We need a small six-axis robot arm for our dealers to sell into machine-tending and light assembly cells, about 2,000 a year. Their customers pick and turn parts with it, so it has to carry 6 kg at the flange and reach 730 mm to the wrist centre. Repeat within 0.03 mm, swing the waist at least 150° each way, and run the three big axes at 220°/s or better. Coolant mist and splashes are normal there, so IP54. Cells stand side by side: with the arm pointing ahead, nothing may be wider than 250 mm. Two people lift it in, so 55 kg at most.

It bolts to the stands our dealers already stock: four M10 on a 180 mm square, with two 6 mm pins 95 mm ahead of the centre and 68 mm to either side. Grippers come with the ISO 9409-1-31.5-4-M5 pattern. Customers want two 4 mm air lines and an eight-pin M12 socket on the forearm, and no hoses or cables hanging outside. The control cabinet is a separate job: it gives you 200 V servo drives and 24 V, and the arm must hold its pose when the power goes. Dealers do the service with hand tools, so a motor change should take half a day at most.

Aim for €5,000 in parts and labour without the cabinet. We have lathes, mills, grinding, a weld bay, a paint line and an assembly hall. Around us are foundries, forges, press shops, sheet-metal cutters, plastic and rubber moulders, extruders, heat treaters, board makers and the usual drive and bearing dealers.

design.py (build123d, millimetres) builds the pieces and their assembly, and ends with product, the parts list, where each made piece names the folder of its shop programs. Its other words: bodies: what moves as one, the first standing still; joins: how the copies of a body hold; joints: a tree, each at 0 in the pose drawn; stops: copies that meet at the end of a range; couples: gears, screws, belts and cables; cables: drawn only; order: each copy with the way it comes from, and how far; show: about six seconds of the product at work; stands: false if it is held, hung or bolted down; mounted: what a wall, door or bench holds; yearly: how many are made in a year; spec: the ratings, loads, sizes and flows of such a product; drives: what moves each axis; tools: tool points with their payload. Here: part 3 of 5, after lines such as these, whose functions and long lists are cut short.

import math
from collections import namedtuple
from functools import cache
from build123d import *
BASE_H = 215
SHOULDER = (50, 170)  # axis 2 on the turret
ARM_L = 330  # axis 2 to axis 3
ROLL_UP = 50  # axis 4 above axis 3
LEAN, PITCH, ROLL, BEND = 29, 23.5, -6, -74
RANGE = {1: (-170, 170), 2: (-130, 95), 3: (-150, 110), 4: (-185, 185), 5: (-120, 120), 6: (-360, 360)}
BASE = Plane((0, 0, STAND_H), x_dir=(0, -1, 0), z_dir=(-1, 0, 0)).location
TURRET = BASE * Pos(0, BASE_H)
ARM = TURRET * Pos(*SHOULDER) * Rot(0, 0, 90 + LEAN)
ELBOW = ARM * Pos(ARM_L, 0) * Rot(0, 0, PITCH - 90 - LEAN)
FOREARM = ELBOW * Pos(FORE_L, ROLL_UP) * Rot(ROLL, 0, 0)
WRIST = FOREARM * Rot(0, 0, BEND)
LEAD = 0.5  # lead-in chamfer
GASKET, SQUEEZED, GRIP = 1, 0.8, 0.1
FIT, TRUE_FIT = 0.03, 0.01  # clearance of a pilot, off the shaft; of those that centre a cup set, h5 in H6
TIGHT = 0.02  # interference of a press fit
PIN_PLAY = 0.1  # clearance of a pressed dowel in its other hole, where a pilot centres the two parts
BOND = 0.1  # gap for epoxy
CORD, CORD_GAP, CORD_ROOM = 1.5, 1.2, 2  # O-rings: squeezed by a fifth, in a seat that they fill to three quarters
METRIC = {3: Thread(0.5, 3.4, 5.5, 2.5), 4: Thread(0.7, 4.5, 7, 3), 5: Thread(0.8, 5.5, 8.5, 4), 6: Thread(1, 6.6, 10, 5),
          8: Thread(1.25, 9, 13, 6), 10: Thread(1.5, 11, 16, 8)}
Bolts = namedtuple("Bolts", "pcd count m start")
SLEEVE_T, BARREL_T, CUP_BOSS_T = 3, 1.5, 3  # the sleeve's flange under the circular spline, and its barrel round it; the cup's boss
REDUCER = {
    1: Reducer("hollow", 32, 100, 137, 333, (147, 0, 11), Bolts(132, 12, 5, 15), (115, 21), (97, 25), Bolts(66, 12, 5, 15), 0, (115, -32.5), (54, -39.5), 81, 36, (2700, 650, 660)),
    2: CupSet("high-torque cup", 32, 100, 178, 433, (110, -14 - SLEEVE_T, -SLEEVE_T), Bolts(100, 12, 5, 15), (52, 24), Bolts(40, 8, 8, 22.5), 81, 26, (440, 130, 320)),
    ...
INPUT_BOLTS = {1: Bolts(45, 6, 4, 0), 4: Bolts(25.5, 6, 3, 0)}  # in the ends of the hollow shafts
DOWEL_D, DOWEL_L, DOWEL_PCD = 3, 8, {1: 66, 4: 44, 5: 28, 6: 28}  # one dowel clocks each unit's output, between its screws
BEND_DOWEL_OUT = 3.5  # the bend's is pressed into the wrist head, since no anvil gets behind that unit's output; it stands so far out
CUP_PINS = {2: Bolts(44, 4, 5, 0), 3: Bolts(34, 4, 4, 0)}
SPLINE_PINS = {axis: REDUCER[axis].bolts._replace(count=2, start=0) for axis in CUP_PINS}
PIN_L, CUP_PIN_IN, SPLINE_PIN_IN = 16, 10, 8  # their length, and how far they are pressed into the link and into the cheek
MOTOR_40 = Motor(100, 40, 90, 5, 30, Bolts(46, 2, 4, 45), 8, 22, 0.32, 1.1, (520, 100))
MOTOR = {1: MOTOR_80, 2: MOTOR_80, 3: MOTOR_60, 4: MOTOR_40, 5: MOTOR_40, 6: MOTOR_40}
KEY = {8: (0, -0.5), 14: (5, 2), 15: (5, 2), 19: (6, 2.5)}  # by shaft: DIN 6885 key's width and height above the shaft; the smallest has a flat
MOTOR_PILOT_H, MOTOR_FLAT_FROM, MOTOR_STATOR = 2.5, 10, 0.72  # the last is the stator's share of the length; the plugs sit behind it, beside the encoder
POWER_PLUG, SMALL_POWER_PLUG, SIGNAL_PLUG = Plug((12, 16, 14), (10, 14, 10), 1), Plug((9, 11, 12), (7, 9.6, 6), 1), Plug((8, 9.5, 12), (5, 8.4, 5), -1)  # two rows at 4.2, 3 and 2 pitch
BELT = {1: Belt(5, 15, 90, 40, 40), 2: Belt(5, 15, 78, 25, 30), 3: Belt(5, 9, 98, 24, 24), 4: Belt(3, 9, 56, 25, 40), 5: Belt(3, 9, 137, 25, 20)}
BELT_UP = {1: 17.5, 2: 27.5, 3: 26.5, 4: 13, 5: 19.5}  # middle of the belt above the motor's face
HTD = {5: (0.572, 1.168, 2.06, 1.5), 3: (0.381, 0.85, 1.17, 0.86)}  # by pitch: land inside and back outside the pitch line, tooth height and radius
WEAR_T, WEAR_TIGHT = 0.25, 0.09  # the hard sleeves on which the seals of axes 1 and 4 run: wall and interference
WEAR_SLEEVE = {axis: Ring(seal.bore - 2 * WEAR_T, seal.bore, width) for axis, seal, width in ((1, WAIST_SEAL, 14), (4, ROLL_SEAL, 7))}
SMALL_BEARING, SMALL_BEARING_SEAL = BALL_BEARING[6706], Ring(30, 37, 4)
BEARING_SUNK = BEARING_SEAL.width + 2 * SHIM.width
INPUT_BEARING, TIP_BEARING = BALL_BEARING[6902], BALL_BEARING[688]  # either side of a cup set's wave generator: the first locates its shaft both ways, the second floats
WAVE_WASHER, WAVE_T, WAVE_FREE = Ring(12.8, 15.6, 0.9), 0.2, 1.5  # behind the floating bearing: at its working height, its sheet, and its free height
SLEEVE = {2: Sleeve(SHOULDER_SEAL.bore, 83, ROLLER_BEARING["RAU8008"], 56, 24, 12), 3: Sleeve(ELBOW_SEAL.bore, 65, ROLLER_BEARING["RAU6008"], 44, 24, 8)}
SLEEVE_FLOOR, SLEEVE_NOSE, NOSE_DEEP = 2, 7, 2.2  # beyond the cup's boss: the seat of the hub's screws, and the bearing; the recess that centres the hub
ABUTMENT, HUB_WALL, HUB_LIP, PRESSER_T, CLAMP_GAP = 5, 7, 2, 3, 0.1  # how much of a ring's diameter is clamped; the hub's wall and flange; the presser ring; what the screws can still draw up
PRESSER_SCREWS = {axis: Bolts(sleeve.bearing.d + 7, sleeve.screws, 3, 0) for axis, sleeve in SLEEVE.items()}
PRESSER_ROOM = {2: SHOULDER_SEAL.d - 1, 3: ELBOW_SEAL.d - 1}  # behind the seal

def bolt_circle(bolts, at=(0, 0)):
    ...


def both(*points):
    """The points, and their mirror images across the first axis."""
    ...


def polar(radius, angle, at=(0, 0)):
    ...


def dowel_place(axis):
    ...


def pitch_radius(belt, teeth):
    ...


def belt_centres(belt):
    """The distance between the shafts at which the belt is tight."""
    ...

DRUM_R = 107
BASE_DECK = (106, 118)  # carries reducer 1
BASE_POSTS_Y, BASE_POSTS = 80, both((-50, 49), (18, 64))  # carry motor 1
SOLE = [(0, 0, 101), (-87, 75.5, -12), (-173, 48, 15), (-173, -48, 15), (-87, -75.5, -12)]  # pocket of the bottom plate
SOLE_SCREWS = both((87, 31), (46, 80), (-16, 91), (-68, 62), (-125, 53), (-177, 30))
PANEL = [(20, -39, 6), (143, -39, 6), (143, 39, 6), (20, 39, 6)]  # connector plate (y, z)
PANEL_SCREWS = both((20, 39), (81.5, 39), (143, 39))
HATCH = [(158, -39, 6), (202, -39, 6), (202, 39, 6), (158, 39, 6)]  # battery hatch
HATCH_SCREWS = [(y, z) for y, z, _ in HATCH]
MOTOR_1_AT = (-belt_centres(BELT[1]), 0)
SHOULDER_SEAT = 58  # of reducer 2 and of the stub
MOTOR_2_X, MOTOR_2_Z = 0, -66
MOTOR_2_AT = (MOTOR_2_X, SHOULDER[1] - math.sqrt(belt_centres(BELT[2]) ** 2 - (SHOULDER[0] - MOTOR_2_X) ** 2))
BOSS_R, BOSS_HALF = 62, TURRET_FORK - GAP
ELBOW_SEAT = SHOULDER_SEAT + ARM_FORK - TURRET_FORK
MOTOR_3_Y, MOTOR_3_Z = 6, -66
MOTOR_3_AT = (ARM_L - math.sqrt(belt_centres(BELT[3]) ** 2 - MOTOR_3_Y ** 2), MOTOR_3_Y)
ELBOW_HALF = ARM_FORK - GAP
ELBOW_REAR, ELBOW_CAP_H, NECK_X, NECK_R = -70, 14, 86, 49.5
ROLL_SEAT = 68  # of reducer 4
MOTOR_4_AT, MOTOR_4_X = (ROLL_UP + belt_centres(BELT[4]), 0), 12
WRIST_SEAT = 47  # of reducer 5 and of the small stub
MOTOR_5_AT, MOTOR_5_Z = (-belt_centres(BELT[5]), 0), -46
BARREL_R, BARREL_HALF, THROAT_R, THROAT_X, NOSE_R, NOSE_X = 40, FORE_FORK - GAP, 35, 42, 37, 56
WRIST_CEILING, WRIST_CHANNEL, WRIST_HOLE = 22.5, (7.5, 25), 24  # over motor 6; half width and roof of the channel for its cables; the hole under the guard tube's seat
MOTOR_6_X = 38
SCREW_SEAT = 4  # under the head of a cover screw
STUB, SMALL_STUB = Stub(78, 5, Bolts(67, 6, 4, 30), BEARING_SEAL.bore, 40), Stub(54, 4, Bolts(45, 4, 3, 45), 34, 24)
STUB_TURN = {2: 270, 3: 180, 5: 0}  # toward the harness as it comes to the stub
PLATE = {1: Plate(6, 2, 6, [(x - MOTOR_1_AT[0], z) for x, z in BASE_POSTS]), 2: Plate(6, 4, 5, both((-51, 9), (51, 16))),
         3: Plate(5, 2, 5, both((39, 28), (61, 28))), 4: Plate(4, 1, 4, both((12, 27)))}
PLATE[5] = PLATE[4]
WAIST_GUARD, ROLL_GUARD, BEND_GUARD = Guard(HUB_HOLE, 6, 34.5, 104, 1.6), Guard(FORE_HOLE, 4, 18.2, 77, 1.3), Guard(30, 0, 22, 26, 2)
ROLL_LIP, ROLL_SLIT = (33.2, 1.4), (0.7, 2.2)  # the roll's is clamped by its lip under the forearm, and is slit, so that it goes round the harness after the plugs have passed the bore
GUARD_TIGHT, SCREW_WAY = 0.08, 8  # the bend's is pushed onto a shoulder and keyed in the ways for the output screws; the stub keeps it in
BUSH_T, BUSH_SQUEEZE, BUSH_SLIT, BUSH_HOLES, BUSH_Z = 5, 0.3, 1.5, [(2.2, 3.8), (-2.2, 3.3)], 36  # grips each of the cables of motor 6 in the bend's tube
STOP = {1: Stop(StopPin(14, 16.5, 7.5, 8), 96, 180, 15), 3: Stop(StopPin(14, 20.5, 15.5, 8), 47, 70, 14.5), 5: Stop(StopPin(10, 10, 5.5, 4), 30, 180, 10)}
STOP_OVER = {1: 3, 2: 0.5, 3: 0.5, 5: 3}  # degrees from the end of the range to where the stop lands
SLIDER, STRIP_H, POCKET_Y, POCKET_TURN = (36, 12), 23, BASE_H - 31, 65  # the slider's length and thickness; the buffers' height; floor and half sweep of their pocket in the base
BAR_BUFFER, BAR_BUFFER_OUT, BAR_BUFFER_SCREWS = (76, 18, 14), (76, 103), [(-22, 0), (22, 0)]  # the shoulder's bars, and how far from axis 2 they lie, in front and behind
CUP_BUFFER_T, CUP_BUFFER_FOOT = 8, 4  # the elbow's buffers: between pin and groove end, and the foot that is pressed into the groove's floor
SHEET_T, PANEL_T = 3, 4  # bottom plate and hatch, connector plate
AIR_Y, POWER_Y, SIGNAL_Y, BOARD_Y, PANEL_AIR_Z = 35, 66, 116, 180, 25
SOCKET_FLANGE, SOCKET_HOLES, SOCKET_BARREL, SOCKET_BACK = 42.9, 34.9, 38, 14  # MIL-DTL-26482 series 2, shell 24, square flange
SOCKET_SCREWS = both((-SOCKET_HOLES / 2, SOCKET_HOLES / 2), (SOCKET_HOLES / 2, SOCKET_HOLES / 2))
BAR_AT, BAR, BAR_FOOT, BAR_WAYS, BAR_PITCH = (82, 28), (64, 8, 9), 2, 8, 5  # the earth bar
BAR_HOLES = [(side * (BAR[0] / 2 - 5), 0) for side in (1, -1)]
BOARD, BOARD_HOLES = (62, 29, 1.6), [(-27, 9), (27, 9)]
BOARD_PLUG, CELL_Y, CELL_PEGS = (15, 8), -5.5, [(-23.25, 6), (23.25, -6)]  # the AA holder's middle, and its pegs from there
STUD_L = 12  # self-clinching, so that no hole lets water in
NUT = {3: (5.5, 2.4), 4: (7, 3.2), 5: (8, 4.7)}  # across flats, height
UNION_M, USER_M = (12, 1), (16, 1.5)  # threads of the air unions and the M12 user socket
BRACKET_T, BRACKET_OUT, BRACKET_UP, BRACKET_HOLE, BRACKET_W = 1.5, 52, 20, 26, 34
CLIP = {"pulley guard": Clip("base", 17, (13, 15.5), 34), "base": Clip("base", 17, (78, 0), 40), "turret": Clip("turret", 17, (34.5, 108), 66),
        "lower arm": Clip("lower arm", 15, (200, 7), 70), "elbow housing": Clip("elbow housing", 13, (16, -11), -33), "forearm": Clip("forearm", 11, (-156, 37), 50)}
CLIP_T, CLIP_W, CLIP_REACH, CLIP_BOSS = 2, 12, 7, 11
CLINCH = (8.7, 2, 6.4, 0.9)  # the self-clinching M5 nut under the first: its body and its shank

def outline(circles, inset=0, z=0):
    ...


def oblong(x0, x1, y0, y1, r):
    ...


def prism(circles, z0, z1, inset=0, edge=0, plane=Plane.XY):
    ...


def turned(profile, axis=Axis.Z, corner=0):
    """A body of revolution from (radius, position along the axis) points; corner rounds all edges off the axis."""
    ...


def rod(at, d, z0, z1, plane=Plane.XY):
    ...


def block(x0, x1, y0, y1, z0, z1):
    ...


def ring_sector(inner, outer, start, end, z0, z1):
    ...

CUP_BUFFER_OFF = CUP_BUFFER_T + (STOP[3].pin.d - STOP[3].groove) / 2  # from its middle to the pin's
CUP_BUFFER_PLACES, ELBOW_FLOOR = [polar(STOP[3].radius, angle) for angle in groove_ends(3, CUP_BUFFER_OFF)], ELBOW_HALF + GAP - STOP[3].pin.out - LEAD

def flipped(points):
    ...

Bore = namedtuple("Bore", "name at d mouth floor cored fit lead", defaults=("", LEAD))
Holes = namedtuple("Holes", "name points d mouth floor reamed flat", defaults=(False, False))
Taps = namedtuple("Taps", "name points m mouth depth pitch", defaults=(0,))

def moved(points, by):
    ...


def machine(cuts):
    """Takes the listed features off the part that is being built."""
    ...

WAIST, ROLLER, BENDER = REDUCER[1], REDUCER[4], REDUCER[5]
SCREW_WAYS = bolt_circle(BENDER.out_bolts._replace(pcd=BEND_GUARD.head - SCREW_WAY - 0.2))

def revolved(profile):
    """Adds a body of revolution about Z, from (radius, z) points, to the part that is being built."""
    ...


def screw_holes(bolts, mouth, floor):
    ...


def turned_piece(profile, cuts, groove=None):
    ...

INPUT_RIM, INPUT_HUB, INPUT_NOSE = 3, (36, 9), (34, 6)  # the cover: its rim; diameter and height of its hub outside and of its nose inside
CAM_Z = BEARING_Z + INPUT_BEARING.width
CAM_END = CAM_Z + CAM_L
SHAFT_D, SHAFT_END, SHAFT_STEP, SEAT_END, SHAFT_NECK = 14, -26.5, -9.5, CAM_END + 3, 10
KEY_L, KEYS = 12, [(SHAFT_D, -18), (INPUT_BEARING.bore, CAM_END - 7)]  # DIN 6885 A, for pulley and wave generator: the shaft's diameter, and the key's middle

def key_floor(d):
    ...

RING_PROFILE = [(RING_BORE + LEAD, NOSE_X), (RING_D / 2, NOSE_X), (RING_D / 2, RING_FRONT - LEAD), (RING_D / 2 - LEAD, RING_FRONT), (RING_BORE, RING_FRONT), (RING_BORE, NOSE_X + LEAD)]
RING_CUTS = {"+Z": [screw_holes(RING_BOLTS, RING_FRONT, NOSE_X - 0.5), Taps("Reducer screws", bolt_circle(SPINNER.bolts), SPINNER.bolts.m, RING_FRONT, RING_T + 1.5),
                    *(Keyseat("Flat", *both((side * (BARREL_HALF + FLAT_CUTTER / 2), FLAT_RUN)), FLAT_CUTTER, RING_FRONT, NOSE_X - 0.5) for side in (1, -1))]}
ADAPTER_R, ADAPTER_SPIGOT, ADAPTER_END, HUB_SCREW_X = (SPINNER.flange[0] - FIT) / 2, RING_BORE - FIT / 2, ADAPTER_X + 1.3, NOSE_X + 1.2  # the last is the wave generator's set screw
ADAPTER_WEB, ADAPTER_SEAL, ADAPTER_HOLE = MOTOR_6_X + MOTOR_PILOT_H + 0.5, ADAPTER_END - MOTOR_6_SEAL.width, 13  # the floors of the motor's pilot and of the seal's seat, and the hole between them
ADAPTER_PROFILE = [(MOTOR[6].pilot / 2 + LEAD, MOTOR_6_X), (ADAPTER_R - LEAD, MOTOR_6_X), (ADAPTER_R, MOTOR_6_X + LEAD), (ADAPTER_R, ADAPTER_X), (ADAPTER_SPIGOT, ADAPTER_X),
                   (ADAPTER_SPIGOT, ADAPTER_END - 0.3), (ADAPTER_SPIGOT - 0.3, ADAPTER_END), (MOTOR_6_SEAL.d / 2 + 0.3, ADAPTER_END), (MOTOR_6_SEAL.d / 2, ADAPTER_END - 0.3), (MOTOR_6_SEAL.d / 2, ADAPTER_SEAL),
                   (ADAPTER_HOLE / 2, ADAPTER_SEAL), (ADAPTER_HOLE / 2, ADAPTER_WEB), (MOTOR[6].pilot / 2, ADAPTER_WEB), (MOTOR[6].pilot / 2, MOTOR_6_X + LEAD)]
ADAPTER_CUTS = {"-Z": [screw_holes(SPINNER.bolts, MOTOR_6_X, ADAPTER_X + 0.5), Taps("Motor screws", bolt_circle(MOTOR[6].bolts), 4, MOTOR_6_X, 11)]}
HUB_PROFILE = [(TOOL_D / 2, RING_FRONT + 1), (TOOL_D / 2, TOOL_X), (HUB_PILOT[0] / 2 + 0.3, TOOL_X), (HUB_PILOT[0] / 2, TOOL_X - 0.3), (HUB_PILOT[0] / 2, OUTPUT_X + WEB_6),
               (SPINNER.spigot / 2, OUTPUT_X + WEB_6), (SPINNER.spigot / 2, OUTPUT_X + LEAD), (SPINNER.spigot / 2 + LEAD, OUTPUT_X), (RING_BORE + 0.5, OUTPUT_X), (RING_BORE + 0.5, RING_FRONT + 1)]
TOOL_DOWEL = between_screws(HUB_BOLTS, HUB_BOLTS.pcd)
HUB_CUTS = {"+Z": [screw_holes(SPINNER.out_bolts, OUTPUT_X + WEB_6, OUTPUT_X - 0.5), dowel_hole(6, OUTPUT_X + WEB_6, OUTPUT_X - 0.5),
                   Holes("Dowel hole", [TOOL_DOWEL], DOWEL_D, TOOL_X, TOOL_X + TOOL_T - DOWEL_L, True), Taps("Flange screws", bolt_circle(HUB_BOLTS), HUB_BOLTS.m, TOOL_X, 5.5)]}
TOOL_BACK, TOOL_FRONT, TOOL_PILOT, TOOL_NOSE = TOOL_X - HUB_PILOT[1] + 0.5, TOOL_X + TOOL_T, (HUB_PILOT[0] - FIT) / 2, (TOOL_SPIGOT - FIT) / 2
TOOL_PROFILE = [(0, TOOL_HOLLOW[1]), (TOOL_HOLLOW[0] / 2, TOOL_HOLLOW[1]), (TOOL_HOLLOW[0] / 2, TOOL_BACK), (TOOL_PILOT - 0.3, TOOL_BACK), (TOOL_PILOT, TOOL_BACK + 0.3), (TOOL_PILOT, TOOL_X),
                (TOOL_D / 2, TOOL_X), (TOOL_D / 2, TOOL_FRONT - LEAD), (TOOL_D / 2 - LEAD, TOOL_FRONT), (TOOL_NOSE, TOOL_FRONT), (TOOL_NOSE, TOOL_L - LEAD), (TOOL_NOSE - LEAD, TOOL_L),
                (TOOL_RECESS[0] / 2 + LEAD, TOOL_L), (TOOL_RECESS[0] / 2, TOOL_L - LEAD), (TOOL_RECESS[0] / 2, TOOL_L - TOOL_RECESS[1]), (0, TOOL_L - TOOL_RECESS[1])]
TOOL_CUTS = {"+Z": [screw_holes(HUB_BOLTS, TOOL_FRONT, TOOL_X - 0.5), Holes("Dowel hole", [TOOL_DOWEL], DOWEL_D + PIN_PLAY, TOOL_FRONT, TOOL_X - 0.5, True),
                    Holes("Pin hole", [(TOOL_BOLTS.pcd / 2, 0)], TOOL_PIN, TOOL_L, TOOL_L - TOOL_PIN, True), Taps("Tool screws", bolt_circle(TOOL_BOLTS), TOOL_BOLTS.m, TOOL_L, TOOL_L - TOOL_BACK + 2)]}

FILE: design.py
def make_wrist_ring():
    return turned_piece(RING_PROFILE, RING_CUTS)


def make_motor_adapter():
    return turned_piece(ADAPTER_PROFILE, ADAPTER_CUTS)


def make_flange_hub():
    return turned_piece(HUB_PROFILE, HUB_CUTS)


def make_tool_flange():
    return turned_piece(TOOL_PROFILE, TOOL_CUTS)


def groove_floor(belt, teeth):
    """Radius of a pulley's rim, radius at which the centre of a groove's round floor lies, and that floor's radius."""
    land, _, height, _ = HTD[belt.pitch]
    rim, cutter = pitch_radius(belt, teeth) - land, {5: 1.6, 3: 1}[belt.pitch]
    return rim, rim - height - 0.1 + cutter, cutter


def cut_grooves(belt, teeth, z0, z1):
    _, centre, radius = groove_floor(belt, teeth)
    with BuildSketch(Plane.XY.offset(z0)) as grooves:
        with PolarLocations(centre + 2, teeth):
            SlotCenterToCenter(4, 2 * radius)
    extrude(grooves.sketch, amount=z1 - z0, mode=Mode.SUBTRACT)


# Hollow pulleys: z = 0 lies on the end of the reducer's input shaft, the teeth are at the +z end.
HOLLOW_PULLEY_L = {1: BASE_DECK[1] + WAIST.shaft[1] - BASE_POSTS_Y + BELT_UP[1] + BELT[1].width / 2,
                   4: ROLL_SEAT + ROLLER.shaft[1] - MOTOR_4_X - BELT_UP[4] + BELT[4].width / 2 + 0.5}
HOLLOW_PULLEY_FACE = {1: BELT[1].width - 0.5, 4: BELT[4].width + 0.5}


def hollow_pulley_profile(axis):
    rim, centre, radius = groove_floor(BELT[axis], BELT[axis].driven)
    hub, pilot, bore, length = centre - radius - 0.2, REDUCER[axis].shaft[0] / 2, REDUCER[axis].bore / 2, HOLLOW_PULLEY_L[axis]
    teeth = length - HOLLOW_PULLEY_FACE[axis]
    return [(bore, 0), (pilot, 0), (pilot, -1.7), (pilot + 0.3, -2), (hub, -2), (hub, teeth), (rim, teeth), (rim, length), (bore + LEAD, length), (bore, length - LEAD)]


def hollow_pulley_cuts(axis):
    return {"+Z": [screw_holes(INPUT_BOLTS[axis], HOLLOW_PULLEY_L[axis], -0.5)]}


def hollow_pulley(axis):
    with BuildPart() as pulley:
        revolved(hollow_pulley_profile(axis))
        cut_grooves(BELT[axis], BELT[axis].driven, HOLLOW_PULLEY_L[axis] - HOLLOW_PULLEY_FACE[axis], HOLLOW_PULLEY_L[axis])
        machine(hollow_pulley_cuts(axis))
    return pulley.part


def make_waist_pulley():
    return hollow_pulley(1)


def make_roll_pulley():
    return hollow_pulley(4)


# ---------------------------------------------------------------- moulded guard tubes
def guard_profile(guard):
    """Outside and inside, from the lip down; z = 0 is the underside of the lip, and the tube runs to -z."""
    head, tube, wall, seat = guard.head / 2 - BOND, guard.d / 2, guard.wall, guard.seat
    tip = tube - 0.009 * (guard.length - seat)
    if guard is BEND_GUARD:  # its lip is its head, and its mouth is flared for the cables' bend
        head = (guard.head + GUARD_TIGHT) / 2
        return [(head - 0.03, wall), (head, 0), (tube, 0), (tip, -guard.length)], [(tube + 1, wall), (tube - 1, wall - 1), (tube - wall, -1.5), (tip - wall, -guard.length)]
    if guard is ROLL_GUARD:  # its head bridges the end of the reducer's input shaft
        lip, thick = ROLL_LIP[0] / 2, ROLL_LIP[1]
        return ([(head - 0.3, seat), (head, thick), (lip - 0.05, thick), (lip, 0), (head - wall, 0), (head - wall - 0.1, seat - wall), (tube, seat - wall), (tip, -guard.length)],
                [(tube - wall + 1, seat), (tube - wall, seat - 1), (tip - wall, -guard.length)])
    outside = [(head + 1.5, wall), (head + 1.5, 0), (head, 0), (head, LEAD - seat), (head - LEAD, -seat), (tube, -seat), (tip, -guard.length)]
    inside = [(head - wall + 0.1, wall), (head - wall, wall - seat + LEAD), (head - wall - LEAD, wall - seat), (tube - wall + 1, wall - seat), (tube - wall, wall - seat - 1), (tip - wall, -guard.length)]
    return outside, inside


def guard_tube(guard):
    """Adds it to the part that is being built."""
    outside, inside = guard_profile(guard)
    revolved(outside + inside[::-1])


def make_waist_guard_tube():
    with BuildPart() as tube:
        guard_tube(WAIST_GUARD)
    return tube.part


def make_roll_guard_tube():
    narrow, wide = ROLL_SLIT
    with BuildPart() as tube:
        guard_tube(ROLL_GUARD)
        with BuildSketch(Plane.YZ) as slit:
            side = [(wide / 2, -ROLL_GUARD.length), (narrow / 2, 0), (narrow / 2 + 0.1, ROLL_GUARD.seat)]
            Polygon(*side, *[(-y, z) for y, z in side[::-1]], align=None)
        extrude(slit.sketch, amount=ROLL_GUARD.head, dir=(-1, 0, 0), mode=Mode.SUBTRACT)
    return tube.part


def make_bend_guard_tube():
    wall, key = BEND_GUARD.wall, SCREW_WAY / 2 - 0.15
    with BuildPart() as tube:
        guard_tube(BEND_GUARD)
        with BuildPart(mode=Mode.PRIVATE) as keys:
            add([turned([(0, wall), (key, wall), (key - 0.1, 2 * wall), (0, 2 * wall)], Axis((*p, 0), (0, 0, 1))) for p in SCREW_WAYS[1::3]])
            add(turned([(0, wall), (WRIST_HOLE / 2 + 0.3, wall), (WRIST_HOLE / 2 + 0.4, 2 * wall), (0, 2 * wall)]), mode=Mode.SUBTRACT)
        add(keys.part)
    return tube.part


def make_bend_cable_bush():
    """Slit, so that it goes round the cables."""
    with BuildPart() as bush:
        with BuildSketch():
            Circle(BEND_GUARD.d / 2 - BEND_GUARD.wall + BUSH_SQUEEZE)
            for y, d in BUSH_HOLES:
                with Locations((0, y)):
                    Circle(d / 2, mode=Mode.SUBTRACT)
            with Locations((0, BUSH_HOLES[1][0])):
                Rectangle(BUSH_SLIT, BEND_GUARD.d, align=(Align.CENTER, Align.MIN), mode=Mode.SUBTRACT)
        extrude(amount=BUSH_T)
    return bush.part


# ---------------------------------------------------------------- end stops
def make_elbow_buffer():
    """z = 0 lies on the groove's floor, and the pin comes from +x. Its foot is a little over its seat."""
    r, pin, high = STOP[3].groove / 2, STOP[3].pin.d / 2, ELBOW_HALF - ELBOW_FLOOR - LEAD
    with BuildPart() as buffer:
        revolved([(0, -CUP_BUFFER_FOOT), (r - GRIP, -CUP_BUFFER_FOOT), (r + GRIP, 0), (r - GRIP, high), (0, high)])
        add(turned([(0, 0), (pin, 0), (pin + 2 * GRIP, high), (0, high)], Axis((CUP_BUFFER_OFF, 0, 0), (0, 0, 1))), mode=Mode.SUBTRACT)
    return buffer.part


SLIDER_X = STOP[1].radius - STOP[1].groove / 2 + 0.5  # its inner face
TOOTH_TURN = math.radians(STOP[1].angle - RANGE[1][1] - STOP_OVER[1])
TOOTH_W = round(2 * STOP[1].radius * math.sin(TOOTH_TURN) - STOP[1].pin.d, 1)


def slider_blank():
    """Its foot lies between the two buffers, under the pin's way; its tooth stands in it."""
    with BuildSketch() as blank:
        Rectangle(SLIDER[0], STRIP_H, align=(Align.CENTER, Align.MIN))
        Rectangle(TOOTH_W, BASE_H - POCKET_Y, align=(Align.CENTER, Align.MIN))
        fillet(blank.vertices(), 1)
    return blank.sketch


def make_stop_slider():
    with BuildPart() as slider:
        extrude(slider_blank(), amount=SLIDER[1])
    return slider.part


# ---------------------------------------------------------------- plates
# Motor plates are centred on the motor, whose face lies on z = 0.
PLATE_RIM = {
    1: [(-32, 32, 8), (-32, -32, 8), (44, -55, -14), (73, -49, 10), (145, -64, 10), (146, -50, 8), (125, -2, -36), (125, 2, -36), (146, 50, 8), (145, 64, 10), (73, 49, 10), (44, 55, -14)],
    2: [(-54, -10, 6.5), (-33, -33, 7), (33, -33, 7), (55, -18, 7), (55, 18, 7), (33, 33, 7), (-33, 33, 7), (-54, 10, 6.5)],
    3: [(-25, -25, 5), (37, -30, 5), (66, -30, 5), (66, 30, 5), (37, 30, 5), (-25, 25, 5)],
    4: [(-16, -16, 4.5), (10, -27, 6), (14.5, -27, 6), (14.5, 27, 6), (10, 27, 6), (-16, 16, 4.5)],
}


def plate_cuts(axis):
    motor, thick = MOTOR[axis], PLATE[axis].thick
    return {"+Z": [Bore("Motor pilot", (0, 0), motor.pilot, thick, -0.5, motor.pilot - 2, "H7"), Taps("Motor screws", bolt_circle(motor.bolts), motor.bolts.m, thick, thick + 2)]}


def plate_blank(axis):
    plate = PLATE[axis]
    with BuildSketch() as blank:
        add(Face(outline(PLATE_RIM[axis])))
        Circle(MOTOR[axis].pilot / 2 - 1, mode=Mode.SUBTRACT)
        with Locations(*plate.screws):
            SlotCenterToCenter(2 * plate.slide, METRIC[plate.m].clear, mode=Mode.SUBTRACT)
    return blank.sketch


def motor_plate(axis):
    with BuildPart() as plate:
        extrude(plate_blank(axis), amount=PLATE[axis].thick)
        machine(plate_cuts(axis))
    return plate.part


def make_waist_motor_plate():
    return motor_plate(1)


def make_shoulder_motor_plate():
    return motor_plate(2)


def make_elbow_motor_plate():
    return motor_plate(3)


def make_small_motor_plate():
    return motor_plate(4)


def presser_blank(axis):
    with BuildSketch() as blank:
        Circle(PRESSER_ROOM[axis] / 2 - 0.2)
        Circle((SLEEVE[axis].bearing.d - ABUTMENT) / 2, mode=Mode.SUBTRACT)
    return blank.sketch


def presser_ring(axis):
    with BuildPart() as ring:
        extrude(presser_blank(axis), amount=PRESSER_T)
        with Locations(*bolt_circle(PRESSER_SCREWS[axis])):
            Hole(METRIC[PRESSER_SCREWS[axis].m].clear / 2)
    return ring.part


def make_shoulder_presser_ring():
    return presser_ring(2)


def make_elbow_presser_ring():
    return presser_ring(3)


BRACKET_SCREWS = [p for p in bolt_circle(STUB.bolts) if p[0] > 1]  # a cable bracket lies under two of a stub's screws
BRACKET_FOOT = (BRACKET_SCREWS[0][0] - 5.5, 23)  # where it starts, and its half width


def lid_blank(rim, screws, inset=0):
    with BuildSketch() as blank:
        add(Face(outline(rim, inset)))
        with Locations(*screws):
            Circle(METRIC[4].clear / 2, mode=Mode.SUBTRACT)
    return blank.sketch


def sole_blank():
    return lid_blank(SOLE, SOLE_SCREWS, 3)


def make_bottom_plate():
    with BuildPart() as plate:
        extrude(sole_blank(), amount=SHEET_T)
    return plate.part


BOARD_STUDS, BAR_STUDS = [(BOARD_Y - down, across) for across, down in BOARD_HOLES], flipped(moved(BAR_HOLES, BAR_AT))
PANEL_CUTS = {"+Z": [Taps("Socket screws", moved(SOCKET_SCREWS, (POWER_Y, 0)) + moved(SOCKET_SCREWS, (SIGNAL_Y, 0)), 3, PANEL_T, PANEL_T + 1.5),
                     Holes("Studs of the earth bar", BAR_STUDS, 4, PANEL_T, -0.5), Taps("Air unions", both((AIR_Y, PANEL_AIR_Z)), UNION_M[0], PANEL_T, PANEL_T + 2.5, UNION_M[1])]}


def make_battery_hatch():
    with BuildPart() as hatch:
        extrude(lid_blank(HATCH, HATCH_SCREWS), amount=SHEET_T)
        with Locations(*BOARD_STUDS):
            Hole(3 / 2)
    return hatch.part


def panel_blank():
    with BuildSketch() as blank:
        add(lid_blank(PANEL, PANEL_SCREWS))
        with Locations((POWER_Y, 0), (SIGNAL_Y, 0)):
            Circle(SOCKET_BARREL / 2 + 0.3, mode=Mode.SUBTRACT)
    return blank.sketch


def make_connector_plate():
    with BuildPart() as plate:
        extrude(panel_blank(), amount=PANEL_T)
        machine(PANEL_CUTS)
    return plate.part


def make_cable_bracket():
    """On the axis of the stub, lying on z = 0; the harness passes along x through the upright leg."""
    bend, top = BRACKET_OUT - BRACKET_T, BRACKET_UP + BRACKET_W / 2
    with BuildPart() as bracket:
        with BuildSketch(Plane.XZ):
            with BuildLine():
                FilletPolyline((BRACKET_FOOT[0], 0), (BRACKET_OUT + BRACKET_T, 0), (BRACKET_OUT + BRACKET_T, top), radius=2 * BRACKET_T)
                FilletPolyline((BRACKET_FOOT[0], BRACKET_T), (BRACKET_OUT, BRACKET_T), (BRACKET_OUT, top), radius=BRACKET_T)
                Line((BRACKET_FOOT[0], 0), (BRACKET_FOOT[0], BRACKET_T))
                Line((BRACKET_OUT, top), (BRACKET_OUT + BRACKET_T, top))
            make_face()
        extrude(amount=BRACKET_W / 2, both=True)
        fillet(bracket.edges().filter_by(Axis.X).group_by(Axis.Z)[-1], BRACKET_W / 2 - 1)
        add(prism(oblong(BRACKET_FOOT[0], BRACKET_FOOT[0] + 12, -BRACKET_FOOT[1], BRACKET_FOOT[1], 3), 0, BRACKET_T))
        with Locations(*BRACKET_SCREWS):
            Hole(METRIC[4].clear / 2)
        add(rod((0, BRACKET_UP), BRACKET_HOLE, bend, bend + 9, Plane.YZ), mode=Mode.SUBTRACT)
    return bracket.part


# The guard that keeps the harness off the waist's motor pulley hangs under the motor's plate, on the motor's two rear screws
GUARD_SCREWS = [p for p in bolt_circle(MOTOR[1].bolts) if p[0] < 0]
GUARD_BACK, GUARD_FRONT, GUARD_TOE, GUARD_HALF, GUARD_WING, GUARD_R = -37.3, -24, 21, 23, (26, 38.5), 8  # along x: its back, the ends of flange and leg; across; the lower bend's outside
GUARD_BEND = GUARD_BACK + 2 * BRACKET_T  # where the flange ends and the upper bend begins


def guard_flange():
    """A wing for each screw, with a notch that frees the bend."""
    with BuildSketch() as flange:
        add(Face(outline(oblong(GUARD_BACK, GUARD_FRONT, -GUARD_WING[1], GUARD_WING[1], 3))))
        with Locations((GUARD_BEND + BRACKET_T, 0)):
            Rectangle(9, 2 * GUARD_WING[0], align=(Align.MAX, Align.CENTER), mode=Mode.SUBTRACT)
            Rectangle(BRACKET_T, 2 * GUARD_HALF, align=(Align.MAX, Align.CENTER))
        with Locations(*GUARD_SCREWS):
            Circle(METRIC[5].clear / 2, mode=Mode.SUBTRACT)
    return flange.sketch


def make_pulley_guard():
    clip, t = CLIP["pulley guard"], BRACKET_T
    with BuildPart() as guard:
        with BuildSketch(Plane.XZ) as section:
            for inset, mode in ((0, Mode.ADD), (t, Mode.SUBTRACT)):
                add(Face(outline([(GUARD_BEND, 2 * t, 2 * t), (2 * GUARD_TOE, 2 * t, 2 * t), (2 * GUARD_TOE, clip.seat - GUARD_R, GUARD_R), (GUARD_BACK + GUARD_R, clip.seat - GUARD_R, GUARD_R)], inset)), mode=mode)
            for corner, size in (((GUARD_BEND, 0), 2 * t), ((GUARD_TOE, 0), clip.seat)):
                with Locations(corner):
                    Rectangle(5 * GUARD_TOE, size, align=Align.MIN, mode=Mode.SUBTRACT)
        extrude(section.sketch, amount=GUARD_HALF, both=True)
        fillet(guard.edges().filter_by(Axis.Z).group_by(Axis.X)[-1], 3)
        extrude(guard_flange(), amount=t, dir=(0, 0, 1))
        drill([clip.at], CLINCH[2], clip.seat - t, clip.seat)
    return guard.part


def make_battery_board():
    with BuildPart() as board:
        with BuildSketch():
            RectangleRounded(*BOARD[:2], 2)
            with Locations(*BOARD_HOLES):
                Circle(1.6, mode=Mode.SUBTRACT)
            with Locations(*moved(CELL_PEGS, (0, CELL_Y))):
                Circle(1.3, mode=Mode.SUBTRACT)
        extrude(amount=BOARD[2])
    return board.part


RUN = 0.05  # between the parts of a unit
CUP_T, SPIGOT_H = 0.8, 4


def drill(points, d, z0, z1):
    add([rod(p, d, z0, z1) for p in points], mode=Mode.SUBTRACT)


def hexagon(across, z0, z1, mode=Mode.ADD):
    with BuildSketch(Plane.XY.offset(z0)) as section:
        RegularPolygon(across / 2, 6, major_radius=False)
    extrude(section.sketch, amount=z1 - z0, mode=mode)


def make_screw(m, length):
    """ISO 4762"""
    head, tip = METRIC[m].head / 2, min(0.12 * m, 0.6)
    with BuildPart() as screw:
        revolved([(0, -length), (m / 2 - tip, -length), (m / 2, tip - length), (m / 2, 0), (head, 0), (head, 0.9 * m), (0.9 * head, m), (0, m)])
        hexagon(METRIC[m].key, 0.45 * m, m, Mode.SUBTRACT)
    return screw.part


def make_set_screw(m, length):
    """ISO 4026"""
    with BuildPart() as screw:
        revolved([(0, -length), (0.38 * m, -length), (m / 2, 0.12 * m - length), (m / 2, 0), (0, 0)])
        hexagon(m / 2, -0.39 * length, 0, Mode.SUBTRACT)
    return screw.part


def make_dowel(d=DOWEL_D, length=DOWEL_L, lead=0):
    """ISO 2338 or ISO 8734"""
    with BuildPart() as dowel:
        add(rod((0, 0), d, 0, length))
        chamfer(dowel.edges().filter_by(GeomType.CIRCLE), lead or d / 10)
    return dowel.part


def make_circlip(clip):
    """Sprung into its groove, with its gap at -y."""
    r, lug = clip.groove / 2, abs(clip.lug)
    across = (clip.gap + lug) / 2 - 0.3
    with BuildPart() as ring:
        with BuildSketch():
            Circle(max(r, r + clip.width))
            Circle(min(r, r + clip.width), mode=Mode.SUBTRACT)
            with Locations(*[(side * across, -math.sqrt((r + clip.lug / 2) ** 2 - across ** 2)) for side in (1, -1)]):
                Circle(lug / 2 - 0.1)
                Circle(0.85, mode=Mode.SUBTRACT)  # for the pliers
            Rectangle(clip.gap, 2 * r, align=(Align.CENTER, Align.MAX), mode=Mode.SUBTRACT)
        extrude(amount=clip.thick)
    return ring.part


def make_wave_washer():
    """Three waves, pressed down to their working height."""
    wave = (WAVE_WASHER.width - WAVE_T) / 2
    rims = [Edge.make_spline([(*polar(d / 2, angle), wave + wave * math.cos(math.radians(3 * angle))) for angle in range(0, 360, 10)], periodic=True) for d in WAVE_WASHER[:2]]
    with BuildPart() as washer:
        extrude(Face.make_surface_from_curves(*rims), amount=WAVE_T, dir=(0, 0, 1))
    return washer.part


def make_key():
    """DIN 6885 A; it lies on z = 0, along x."""
    width = KEY[SHAFT_D][0]
    with BuildPart() as key:
        with BuildSketch():
            SlotOverall(KEY_L, width)
        extrude(amount=width)
    return key.part

def make_plain_ring(ring):
    """A washer, a shim, a wear sleeve or a stop's pad."""
    with BuildPart() as plain:
        add(rod((0, 0), ring.d, 0, ring.width))
        drill([(0, 0)], ring.bore, 0, ring.width)
    return plain.part


def make_wear_sleeve(ring):
    return make_plain_ring(ring._replace(bore=ring.bore - WEAR_TIGHT))


def make_pull_dowel(pin):
    """DIN 7979; its thread opens at z = 0."""
    with BuildPart() as dowel:
        add(make_dowel(pin.d, pin.length + pin.out, 0.6))
        drill([(0, 0)], pin.puller, 0, 1.5 * pin.puller)
    return dowel.part


def make_waist_buffer():
    """A straight strip, as it lies bent into its pocket, round axis 1; it is too long for it, and presses on the slider."""
    stop = STOP[1]
    with BuildPart() as strip:
        add([ring_sector(stop.radius - stop.groove / 2, stop.radius + stop.groove / 2, 0, POCKET_TURN, 0, STRIP_H), rod(polar(stop.radius, POCKET_TURN), stop.groove, 0, STRIP_H)])
        add(block(0, DRUM_R, -1, SLIDER[0] / 2 - BUSH_SQUEEZE, 0, STRIP_H), mode=Mode.SUBTRACT)
    return strip.part


def make_shoulder_buffer():
    """The screws bear on bonded-in steel bushes, and their heads stay under the squeezed bar."""
    length, width, high = BAR_BUFFER
    with BuildPart() as bar:
        add(prism(oblong(-length / 2, length / 2, -width / 2, width / 2, 2), 0, high))
        with Locations(*[(*p, high) for p in BAR_BUFFER_SCREWS]):
            CounterBoreHole(METRIC[4].clear / 2, METRIC[4].head / 2 + 0.5, high - SCREW_SEAT)
    return bar.part


def make_o_ring(bore):
    with BuildPart() as ring:
        Torus((bore + CORD) / 2, CORD / 2)
    return ring.part


def make_stud(m):
    with BuildPart() as stud:
        add(rod((0, 0), m, 0, STUD_L))
        chamfer(stud.edges().sort_by(Axis.Z)[-1], 0.12 * m)
    return stud.part


def make_nut(m, locking=False):
    """ISO 4032, or ISO 10511 with its nylon ring."""
    across, high = NUT[m]
    with BuildPart() as nut:
        hexagon(across, 0, high)
        if locking:
            add(turned([(0, high), (0.47 * across, high), (0.47 * across, m + 0.5), (0.4 * across, m + 1), (0, m + 1)]))
        drill([(0, 0)], m, 0, m + 1)
    return nut.part


def make_clinch_nut():
    body, high, shank, deep = CLINCH
    with BuildPart() as nut:
        revolved([(2.5, -deep), (shank / 2, -deep), (shank / 2, 0), (body / 2, 0), (body / 2, high), (2.5, high)])
    return nut.part


def shaft_end(d, z0, z1):
    """Gives the shaft that is being built its key or flat, on the +x side."""
    width, height = KEY[d]
    if width:
        add(prism([(0, z0 + width / 2, width / 2), (0, z1 - width / 2, width / 2)], d / 4, d / 2 + height, plane=Plane.YZ))
    else:
        add(block(d / 2 + height, d, -d, d, z0, z1), mode=Mode.SUBTRACT)


def keyed_bore(d, z0, z1):
    width, height = KEY[d]
    drill([(0, 0)], d, z0, z1)
    if width:
        add(block(0, d / 2 + height + 0.3, -width / 2, width / 2, z0, z1), mode=Mode.SUBTRACT)


def set_screw_size(d):
    return (4, 5) if KEY[d][0] else (3, 4)


def reducer_inside(axis):
    """Underside of the output hub, mouth of the flexible cup, and the radius of the input where it leaves the housing."""
    unit = REDUCER[axis]
    return unit.out[1] - 2 * unit.out_bolts.m - 3, (unit.back[1] + 6 if unit.bore else unit.flange[1] + 2), unit.shaft[0] / 2


def output_depth(axis):
    return REDUCER[axis].out[1] - reducer_inside(axis)[0] - 2


def make_reducer_housing(axis):
    """Circular spline, outer ring of the crossed roller bearing, and the cover that carries the input."""
    unit, (hub, mouth, shaft) = REDUCER[axis], reducer_inside(axis)
    (flange, z0, z1), (body, top), (back, rear), spline, out = unit.flange, unit.body, unit.back, unit.teeth / 2 + RUN, unit.out[0] / 2 + RUN
    step, opening = hub + (0.3 if out < spline else -0.3), shaft + RUN if rear < z0 else body / 2  # with no cover, the motor's adapter is centred there
    with BuildPart() as housing:
        add([rod((0, 0), flange, z0, z1), rod((0, 0), body, 0, top)] + [rod((0, 0), back, rear, z0)] * (rear < z0))
        add(turned([(0, rear), (opening, rear), (opening, mouth - 0.5), (spline, mouth - 0.5), (spline, step), (out, step), (out, top + 1), (0, top + 1)]), mode=Mode.SUBTRACT)
        drill(bolt_circle(unit.bolts), METRIC[unit.bolts.m].clear, z0, z1)
    return housing.part


def make_flexspline(axis):
    """The flexible cup with the output hub, which is the inner ring of the crossed roller bearing."""
    unit, (hub, mouth, _) = REDUCER[axis], reducer_inside(axis)
    cup, (out, face) = unit.teeth / 2, unit.out
    with BuildPart() as output:
        revolved([(0, hub - CUP_T), (cup - CUP_T, hub - CUP_T), (cup - CUP_T, mouth), (cup, mouth), (cup, hub), (out / 2, hub), (out / 2, face - 0.3), (out / 2 - 0.3, face), (0, face)])
        if unit.bore:
            drill([(0, 0)], 1.25 * unit.bore + 2 * RUN, mouth, face)
        else:
            add(rod((0, 0), unit.spigot - FIT, face, face + SPIGOT_H))
            drill([(0, 0)], unit.spigot, mouth, hub + 2)
        drill(bolt_circle(unit.out_bolts), unit.out_bolts.m, face - output_depth(axis), face)
        drill([dowel_place(axis)], DOWEL_D, face - DOWEL_L / 2, face)
    return output.part


def oval_cam(teeth, mouth):
    """Adds the cam, with its thin bearing, to the wave generator that is being built."""
    major = teeth / 2 - CUP_T - RUN
    with BuildSketch(Plane.XY.offset(mouth + 0.5)) as oval:
        Ellipse(major, 0.97 * major)
    extrude(oval.sketch, amount=round(teeth / 7))


def make_wave_generator(axis):
    """The cam on a unit's input shaft; axis 6 has a hub for the motor's shaft."""
    unit, (hub, mouth, shaft), end = REDUCER[axis], reducer_inside(axis), REDUCER[axis].shaft[1]
    with BuildPart() as generator:
        oval_cam(unit.teeth, mouth)
        if axis == 6:
            add(rod((0, 0), 4 * shaft, end, hub - CUP_T - 0.5))
            keyed_bore(unit.shaft[0], end, hub)
            add(rod((0, HUB_SCREW_X - NOSE_X), 3, -2 * shaft, 0, Plane.YZ), mode=Mode.SUBTRACT)
        elif unit.bore:
            add([rod((0, 0), 2 * shaft, end, mouth + 1), rod((0, 0), 1.25 * unit.bore, mouth, unit.out[1] + 1)])
            drill([(0, 0)], unit.bore, end, unit.out[1] + 1)
            drill(bolt_circle(INPUT_BOLTS[axis]), INPUT_BOLTS[axis].m, end, end + 9)
        else:
            add(rod((0, 0), 2 * shaft, end, mouth + 1))
            shaft_end(unit.shaft[0], end, unit.back[1] - 1)
    return generator.part


def make_circular_spline(axis):
    cup = REDUCER[axis]
    d, z0, z1 = cup.flange
    with BuildPart() as spline:
        add(rod((0, 0), d, z0, z1))
        drill([(0, 0)], cup.teeth + 2 * RUN, z0, z1)
        drill(bolt_circle(cup.bolts), METRIC[cup.bolts.m].clear, z0, z1)
        drill(bolt_circle(SPLINE_PINS[axis]), SPLINE_PINS[axis].m + PIN_PLAY, z0, z1)
    return spline.part


def make_cup(axis):
    cup = REDUCER[axis]
    wall, mouth, boss, face, floor = cup.teeth / 2, cup.flange[1] + 1, cup.out[0] / 2, cup.out[1], cup.out[1] - CUP_BOSS_T
    with BuildPart() as flexspline:
        revolved([(cup.bore / 2, floor), (wall - CUP_T, floor), (wall - CUP_T, mouth), (wall, mouth), (wall, floor + CUP_T), (boss, floor + CUP_T), (boss, face), (cup.bore / 2, face)])
        drill(bolt_circle(cup.out_bolts), METRIC[cup.out_bolts.m].clear, floor, face)
        drill(bolt_circle(CUP_PINS[axis]), CUP_PINS[axis].m + PIN_PLAY, floor, face)
    return flexspline.part


def make_cup_generator(axis):
    """A cup set's cam, dished for the cover's nose, on a keyed hub that bears on the inner ring alone; z = 0 as on the input shaft."""
    nose, deep = INPUT_NOSE
    with BuildPart() as generator:
        oval_cam(REDUCER[axis].teeth, 1)
        drill([(0, 0)], nose + 4, 0, deep + 1)
        add([rod((0, 0), INPUT_BEARING.bore + 3, CAM_Z, CAM_END), rod((0, 0), INPUT_BEARING.bore + 7, CAM_Z + 2, CAM_END)])
        keyed_bore(INPUT_BEARING.bore, CAM_Z, CAM_END)
    return generator.part


def motor_plugs(motor):
    return SMALL_POWER_PLUG if motor is MOTOR_40 else POWER_PLUG, SIGNAL_PLUG


def plug_notch(motor):
    """Beside the encoder."""
    return motor_plugs(motor)[0].body[0] + 2.5


def plug_places(motor):
    """Of the power plug and the encoder plug; they look to the rear."""
    return [Pos(motor.frame / 2 - plug_notch(motor) / 2 - 0.5, side * 0.16 * motor.frame, -MOTOR_STATOR * motor.length) * Rot(180, 0, 0) for side in (1, -1)]


def plug_nose(plug, over=0):
    """Oblong, with one corner cut off as its key."""
    x, y, deep = plug.nose[0] / 2 + over, plug.key * (plug.nose[1] / 2 + over), plug.nose[2]
    return Solid.extrude(Face(Wire.make_polygon([(-x, -y), (x, -y), (x, y - plug.key * 1.5), (x - 1.5, y), (-x, y)])), (0, 0, -deep))


def make_motor_case(motor):
    half, stator = motor.frame / 2, -MOTOR_STATOR * motor.length
    notch = motor.bolts.pcd / math.sqrt(8) - METRIC[motor.bolts.m].head / 2 - 0.5
    with BuildPart() as case:
        add(prism(oblong(-half, half, -half, half, 4), stator, 0))
        with Locations(*[(x * (notch + half), y * (notch + half), -motor.flange) for x in (1, -1) for y in (1, -1)]):
            Box(2 * half, 2 * half, motor.length, align=(Align.CENTER, Align.CENTER, Align.MAX), mode=Mode.SUBTRACT)
        add(rod((0, 0), 0.82 * motor.frame, -motor.length, stator) & block(-half, half - plug_notch(motor), -half, half, -motor.length, 0))  # brake and encoder
        chamfer(case.edges().group_by(Axis.Z)[0], 2.5)
        add(rod((0, 0), motor.pilot - FIT, 0, MOTOR_PILOT_H))
        drill([(0, 0)], motor.shaft + 2 * RUN, stator + 2, MOTOR_PILOT_H)
        drill([(0, 0)], half + 1, stator + 11.5, -11.5)
        drill(bolt_circle(motor.bolts), METRIC[motor.bolts.m].clear, -motor.flange, 0)
        add([place * plug_nose(plug) for place, plug in zip(plug_places(motor), motor_plugs(motor))], mode=Mode.SUBTRACT)
    return case.part


def make_motor_rotor(motor):
    stator = -MOTOR_STATOR * motor.length
    with BuildPart() as rotor:
        add([rod((0, 0), motor.shaft, stator + 2.5, motor.shaft_l), rod((0, 0), motor.frame / 2, stator + 12, -12)])
        shaft_end(motor.shaft, MOTOR_PILOT_H + 1.5 if KEY[motor.shaft][0] else MOTOR_FLAT_FROM, motor.shaft_l)
    return rotor.part


def make_plug(plug):
    width, breadth, length = plug.body
    with BuildPart() as shell:
        add(prism(oblong(-width / 2, width / 2, -breadth / 2, breadth / 2, 1.5), 0, length))
        add(plug_nose(plug, TIGHT))
    return shell.part


def pulley_sizes(axis, driven):
    """Teeth and bore."""
    return (BELT[axis].driven, SHAFT_D if axis in SLEEVE else REDUCER[axis].shaft[0]) if driven else (BELT[axis].driver, MOTOR[axis].shaft)


def make_pulley(axis, driven=False):
    """A driven pulley has no outer flange, so that the belt slips on and off."""
    belt, (teeth, bore) = BELT[axis], pulley_sizes(axis, driven)
    rim, half = groove_floor(belt, teeth)[0], belt.width / 2 + 0.5
    with BuildPart() as pulley:
        add(rod((0, 0), 2 * rim, -half, half))
        cut_grooves(belt, teeth, -half, half)
        add([rod((0, 0), 2 * rim + belt.pitch, side * half, side * (half + 1)) for side in (1, -1)[driven:]])
        keyed_bore(bore, -half - 1, half + 1)
        add(rod((0, 0), set_screw_size(bore)[0], 0, rim + 1, Plane.YZ), mode=Mode.SUBTRACT)
    return pulley.part


def belt_run(belt):
    """Pitch radii, the angle at which the upper run leaves the pulleys, and that run's length."""
    r1, r2, centres = pitch_radius(belt, belt.driver), pitch_radius(belt, belt.driven), belt_centres(belt)
    leave = math.acos((r1 - r2) / centres)
    return r1, r2, leave, centres * math.sin(leave)


def belt_point(belt, along, out):
    """So far along the pitch line, clockwise from the top of the driver, and so far outside it."""
    r1, r2, leave, run = belt_run(belt)
    lower = run + 2 * leave * r2
    if along < run:
        x, r, turn, on = 0, r1, leave, along
    elif along < lower + run:
        x, r, turn, on = belt_centres(belt), r2, leave - (min(along, lower) - run) / r2, max(along - lower, 0)
    else:
        x, r, turn, on = 0, r1, -leave - (along - lower - run) / r1, 0
    return Vector(x + (r + out) * math.cos(turn) + on * math.sin(turn), (r + out) * math.sin(turn) - on * math.cos(turn), -belt.width / 2)


def make_belt(axis):
    belt = BELT[axis]
    land, back, height, tooth = HTD[belt.pitch]
    teeth = [[belt_point(belt, (k + 0.5) * belt.pitch + step, -land - deep) for step, deep in ((-0.96 * tooth, 0), (0, height), (0.96 * tooth, 0))] for k in range(belt.teeth)]
    inside = Wire([e for a, b in zip(teeth, teeth[1:] + teeth[:1]) for e in (Edge.make_three_point_arc(*a), Edge.make_line(a[2], b[0]))])
    r1, r2, _, _ = belt_run(belt)
    with BuildPart() as loop:
        extrude(Face(outline([(0, 0, r1 + back), (belt_centres(belt), 0, r2 + back)], z=-belt.width / 2), [inside]), amount=belt.width, dir=(0, 0, 1))
    return loop.part


def make_inner_ring(ring):
    with BuildPart() as inner:
        add(rod((0, 0), 0.7 * ring.bore + 0.3 * ring.d, 0, ring.width))
        drill([(0, 0)], ring.bore, 0, ring.width)
    return inner.part


def make_outer_ring(ring):
    """With its balls or rollers, cage and seals."""
    inner, outer, w = 0.35 * ring.bore + 0.15 * ring.d + RUN, 0.15 * ring.bore + 0.35 * ring.d, ring.width
    with BuildPart() as race:
        revolved([(inner, 0.4), (outer, 0.4), (outer, 0), (ring.d / 2, 0), (ring.d / 2, w), (outer, w), (outer, w - 0.4), (inner, w - 0.4)])
    return race.part


def make_seal(ring):
    """The air side lies on z = 0."""
    section = [(0.93, 0), (1, 0.1), (1, 1), (0.76, 1), (0.72, 0.28), (0.36, 0.28), (0.3, 0.42), (0.42, 0.6), (0.42, 0.9), (0.25, 0.93), (0, 0.74), (0, 0.68), (0.2, 0.28), (0, 0.1), (0, 0.04), (0.22, 0)]
    with BuildPart() as seal:
        revolved([(ring.bore / 2 + across * (ring.d - ring.bore) / 2, along * ring.width) for across, along in section])
    return seal.part


def make_end_cap(ring):
    r, w = ring.d / 2, ring.width
    with BuildPart() as cap:
        revolved([(0, 0), (r, 0), (r, w - 1), (r - 0.4, w), (r - 2, w), (r - 2, 2), (0, 2)])
    return cap.part


SOCKET_T, SOCKET_FRONT = 3.2, 15  # its flange, and its shell in front


def make_socket(pins):
    """MIL-DTL-26482 receptacle, whose crimped wires leave through a rubber seal at the back; z = 0 lies on its gasket."""
    half, barrel = SOCKET_FLANGE / 2, SOCKET_BARREL / 2
    with BuildPart() as socket:
        add(prism(oblong(-half, half, -half, half, 3), 0, SOCKET_T))
        add(rod((0, 0), 2 * barrel, -SOCKET_BACK, SOCKET_FRONT))
        drill([(0, 0)], 2 * barrel - 4, SOCKET_T + 1, SOCKET_FRONT)
        drill(SOCKET_SCREWS, 3.7, 0, SOCKET_T)
        add(block(barrel - 3.5, barrel - 1, -1, 1, SOCKET_T, SOCKET_FRONT - 1))  # key
        add([rod(p, 1.2, SOCKET_T, SOCKET_FRONT - 3) for pcd, count in zip((28, 21, 14, 7), pins) for p in bolt_circle(Bolts(pcd, count, 0, 180 / count))])
    return socket.part


def make_p_clip(d):
    """Its foot lies on z = 0, round the screw; the harness runs along y."""
    eye = (d / 2 + CLIP_REACH, d / 2 + CLIP_T)
    with BuildPart() as clip:
        add([prism(oblong(-CLIP_W / 2, eye[0], -CLIP_W / 2, CLIP_W / 2, 2), 0, CLIP_T), rod(eye, d + 2 * CLIP_T - RUN, -CLIP_W / 2, CLIP_W / 2, Plane.XZ)])
        add(rod(eye, d, -CLIP_W, CLIP_W, Plane.XZ), mode=Mode.SUBTRACT)
        drill([(0, 0)], METRIC[5].clear, 0, CLIP_T)
    return clip.part


BAR_WIRES = [((k + 0.5 - BAR_WAYS / 2) * BAR_PITCH, 0) for k in range(BAR_WAYS)]


def make_earth_bar():
    length, width, high = BAR
    with BuildPart() as bar:
        add([block(-length / 2, length / 2, -width / 2, width / 2, 0, BAR_FOOT), block(10 - length / 2, length / 2 - 10, -width / 2, width / 2, 0, high)])
        drill(BAR_HOLES, METRIC[4].clear, 0, BAR_FOOT)
        drill(BAR_WIRES, 3, BAR_FOOT, high)
    return bar.part


UNION_IN, USER_IN, TUBE_IN = 15, 9, 12  # how far they reach in from their seats, and a tube into a union
USER_BACK = Pos(0, 0, -USER_IN) * Rot(180, 0, 0)  # where the harness plugs into the user's socket


def sealing_hexagon(across, high, m):
    """With a recess for an O-ring round the thread."""
    hexagon(across, 0, high)
    add(rod((0, 0), m + 2 * CORD_ROOM, 0, CORD_GAP).cut(rod((0, 0), m, 0, CORD_GAP)), mode=Mode.SUBTRACT)


def make_air_union():
    with BuildPart() as union:
        sealing_hexagon(17, 5, UNION_M[0])
        add([rod((0, 0), UNION_M[0], 3 - UNION_IN, 0), rod((0, 0), 9.5, -UNION_IN, 10)])
        drill([(0, 0)], 4, -UNION_IN, 10)
    return union.part


def make_user_socket():
    with BuildPart() as socket:
        sealing_hexagon(21, 3, USER_M[0])
        add([rod((0, 0), USER_M[0], -USER_IN, 0), rod((0, 0), 14, 3, 10)])
        add(turned([(4.1, 3), (6, 3), (6, 10), (4.1, 10)]), mode=Mode.SUBTRACT)
        drill([(0, 0)] + bolt_circle(Bolts(5.5, 7, 0, 0)), 1, 5, 10)
        add(USER_BACK * plug_nose(SIGNAL_PLUG), mode=Mode.SUBTRACT)
    return socket.part


LUG_T, LUG_L = 0.8, 15


def make_earth_lug():
    with BuildPart() as lug:
        add(prism([(0, 0, 4), (8, 0, 1.8)], 0, LUG_T))
        add(rod((0, 2), 3.6, 8, LUG_L, Plane.YZ))
        drill([(0, 0)], 4.3, 0, LUG_T)
    return lug.part


def make_grommet():
    """Its groove runs from z = 0 to the bracket's thickness."""
    hole, bore, t = BRACKET_HOLE / 2, BRACKET_HOLE / 2 - 1.5, BRACKET_T
    with BuildPart() as grommet:
        revolved([(bore, -2), (hole + 2, -2), (hole + 2.5, 0), (hole, 0), (hole, t), (hole + 2.5, t), (hole + 2, t + 2), (bore, t + 2)])
    return grommet.part


# ---------------------------------------------------------------- where the pieces sit
FLIP = Rot(180, 0, 0)
AXES = range(1, 7)
BELTED, FORKED, UNITS = (1, 2, 3, 4, 5), (2, 3, 5), (1, 4, 5, 6)
JOINT = dict(zip(AXES, ("waist", "shoulder", "elbow", "roll", "bend", "flange")))
BODY = ["base", "turret", "lower arm", "elbow housing", "forearm", "wrist head", "tool flange"]  # axis n lies between n - 1 and n
FRAME = dict(zip(BODY, (BASE, TURRET, ARM, ELBOW, FOREARM, WRIST, WRIST)))
NOSE = WRIST * Rot(0, 90, 0)
LINK = [f"{body.capitalize()}-1" for body in BODY]
STUB_COPY, SHAFT_COPY = {2: "Hollow stub-1", 3: "Hollow stub-2", 5: "Wrist stub-1"}, {2: "Input shaft-1", 3: "Input shaft-2"}


def facing(frame, at, z_dir, x_dir):
    return frame * Plane(at, x_dir=x_dir, z_dir=z_dir).location


def up(place):
    return place.z_axis.direction


def named(axis, part):
    return f"{JOINT[axis].capitalize()} {part}-1"


HOUSING_AT = {1: facing(BASE, (0, BASE_DECK[1], 0), (0, 1, 0), (1, 0, 0)), 2: TURRET * Pos(*SHOULDER, -SHOULDER_SEAT), 3: ARM * Pos(ARM_L, 0, -ELBOW_SEAT),
              4: ELBOW * Plane.YZ.location * Pos(ROLL_UP, 0, ROLL_SEAT), 5: FOREARM * Pos(0, 0, -WRIST_SEAT), 6: NOSE * Pos(0, 0, NOSE_X)}
OUTPUT_AT = {1: HOUSING_AT[1], 2: ARM * Pos(0, 0, -SHOULDER_SEAT), 3: ELBOW * Pos(0, 0, -ELBOW_SEAT), 4: HOUSING_AT[4] * Rot(0, 0, ROLL), 5: WRIST * Pos(0, 0, -WRIST_SEAT), 6: HOUSING_AT[6]}
PLATE_AT = {1: facing(BASE, (MOTOR_1_AT[0], BASE_POSTS_Y, 0), (0, -1, 0), (1, 0, 0)), 2: TURRET * Pos(*MOTOR_2_AT, MOTOR_2_Z) * FLIP, 3: ARM * Pos(*MOTOR_3_AT, MOTOR_3_Z) * FLIP,
            4: facing(ELBOW, (MOTOR_4_X, *MOTOR_4_AT), (1, 0, 0), (0, -1, 0)), 5: FOREARM * Pos(*MOTOR_5_AT, MOTOR_5_Z) * FLIP, 6: NOSE * Pos(0, 0, MOTOR_6_X)}
MOTOR_TURN = {1: 180, 2: 180, 3: 90}  # brings the plugs to where a finger reaches them: motor 1's lie behind the battery hatch
MOTOR_AT = {axis: PLATE_AT[axis] * Rot(0, 0, MOTOR_TURN.get(axis, 0)) for axis in AXES}
PLUG_AT = {axis: [MOTOR_AT[axis] * place for place in plug_places(MOTOR[axis])] for axis in AXES}
BELT_SLANT = {2: math.atan2(MOTOR_2_AT[1] - SHOULDER[1], SHOULDER[0] - MOTOR_2_X), 3: math.atan2(MOTOR_3_Y, ARM_L - MOTOR_3_AT[0])}  # from the plate's x toward the reducer
BELT_AT = {axis: PLATE_AT[axis] * Pos(0, 0, BELT_UP[axis]) * Rot(0, 0, math.degrees(BELT_SLANT.get(axis, 0))) for axis in BELTED}


def meshed(axis):
    """The two pulleys, each turned so that a groove takes a tooth of the belt."""
    belt = BELT[axis]
    r1, r2, leave, run = belt_run(belt)
    first = (belt.pitch / 2 - run) % belt.pitch
    return (BELT_AT[axis] * Rot(0, 0, math.degrees(leave + belt.pitch / 2 / r1)), BELT_AT[axis] * Pos(belt_centres(belt), 0) * Rot(0, 0, math.degrees(leave - first / r2)))


DRIVER_AT, DRIVEN_AT = ({axis: meshed(axis)[k] for axis in BELTED} for k in (0, 1))
ROTOR_AT = {**{axis: DRIVER_AT[axis] * Pos(0, 0, -BELT_UP[axis]) for axis in BELTED}, 6: MOTOR_AT[6] * Rot(0, 0, 180)}
INPUT_AT = {**{axis: Plane(HOUSING_AT[axis].position, x_dir=DRIVEN_AT[axis].x_axis.direction, z_dir=up(HOUSING_AT[axis])).location for axis in BELTED}, 6: HOUSING_AT[6]}
HOLLOW_AT = {axis: INPUT_AT[axis] * Pos(0, 0, REDUCER[axis].shaft[1]) * FLIP for axis in (1, 4)}
SHAFT_AT = {axis: INPUT_AT[axis] * Pos(0, 0, REDUCER[axis].flange[1]) for axis in SLEEVE}
KEY_AT = [SHAFT_AT[axis] * Pos(key_floor(d), 0, z) * Rot(0, 90, 0) for axis in SLEEVE for d, z in KEYS]
INPUT_COVER_AT = {axis: HOUSING_AT[axis] * Pos(0, 0, REDUCER[axis].flange[1]) * FLIP for axis in SLEEVE}
CLAMP_AT = {axis: OUTPUT_AT[axis] * Pos(0, 0, REDUCER[axis].out[1] - CUP_BOSS_T) for axis in SLEEVE}
HUB_AT = {axis: HOUSING_AT[axis] * Pos(0, 0, REDUCER[axis].out[1] + SLEEVE_NOSE) for axis in SLEEVE}
PRESSER_AT = {axis: OUTPUT_AT[axis] * Pos(0, 0, REDUCER[axis].out[1] + SLEEVE_NOSE) * FLIP for axis in SLEEVE}
DOWEL_AT = [OUTPUT_AT[axis] * Pos(*dowel_place(axis), REDUCER[axis].out[1] - (BEND_DOWEL_OUT if axis == 5 else DOWEL_L / 2)) for axis in UNITS] + [NOSE * Pos(*TOOL_DOWEL, TOOL_FRONT - DOWEL_L)]
PIN_AT = {axis: [OUTPUT_AT[axis] * Pos(*p, REDUCER[axis].out[1] + CUP_PIN_IN - PIN_L) for p in bolt_circle(CUP_PINS[axis])]
          + [HOUSING_AT[axis] * Pos(*p, SPLINE_PIN_IN - PIN_L) for p in bolt_circle(SPLINE_PINS[axis])] for axis in SLEEVE}
INPUT_SEAL_AT = {**{axis: INPUT_COVER_AT[axis] * Pos(0, 0, INPUT_HUB[1]) * FLIP for axis in SLEEVE}, 6: NOSE * Pos(0, 0, ADAPTER_SEAL)}
Fork = namedtuple("Fork", "half seat stub sunk")
FORK = {2: Fork(BOSS_HALF, SHOULDER_SEAT, STUB, BEARING_SUNK), 3: Fork(ELBOW_HALF, ELBOW_SEAT, STUB, BEARING_SUNK), 5: Fork(BARREL_HALF, WRIST_SEAT, SMALL_STUB, SMALL_BEARING_SEAL.width)}
STUB_AT = {axis: HOUSING_AT[axis] * Pos(0, 0, 2 * FORK[axis].seat) * Rot(0, 0, STUB_TURN[axis]) * FLIP for axis in FORKED}
DUST_SEAL_AT = {axis: FRAME[BODY[axis]] * Pos(0, 0, FORK[axis].half) * FLIP for axis in FORKED}
SEAL_AT = {**{axis: FRAME[BODY[axis]] * Pos(0, 0, -FORK[axis].half) for axis in FORKED},
           1: HOUSING_AT[1] * Pos(0, 0, BASE_H - BASE_DECK[1]) * FLIP, 4: HOUSING_AT[4] * Pos(0, 0, NECK_X - ROLL_SEAT) * FLIP}
WEAR_AT = {axis: SEAL_AT[axis] * Pos(0, 0, -1) for axis in WEAR_SLEEVE}
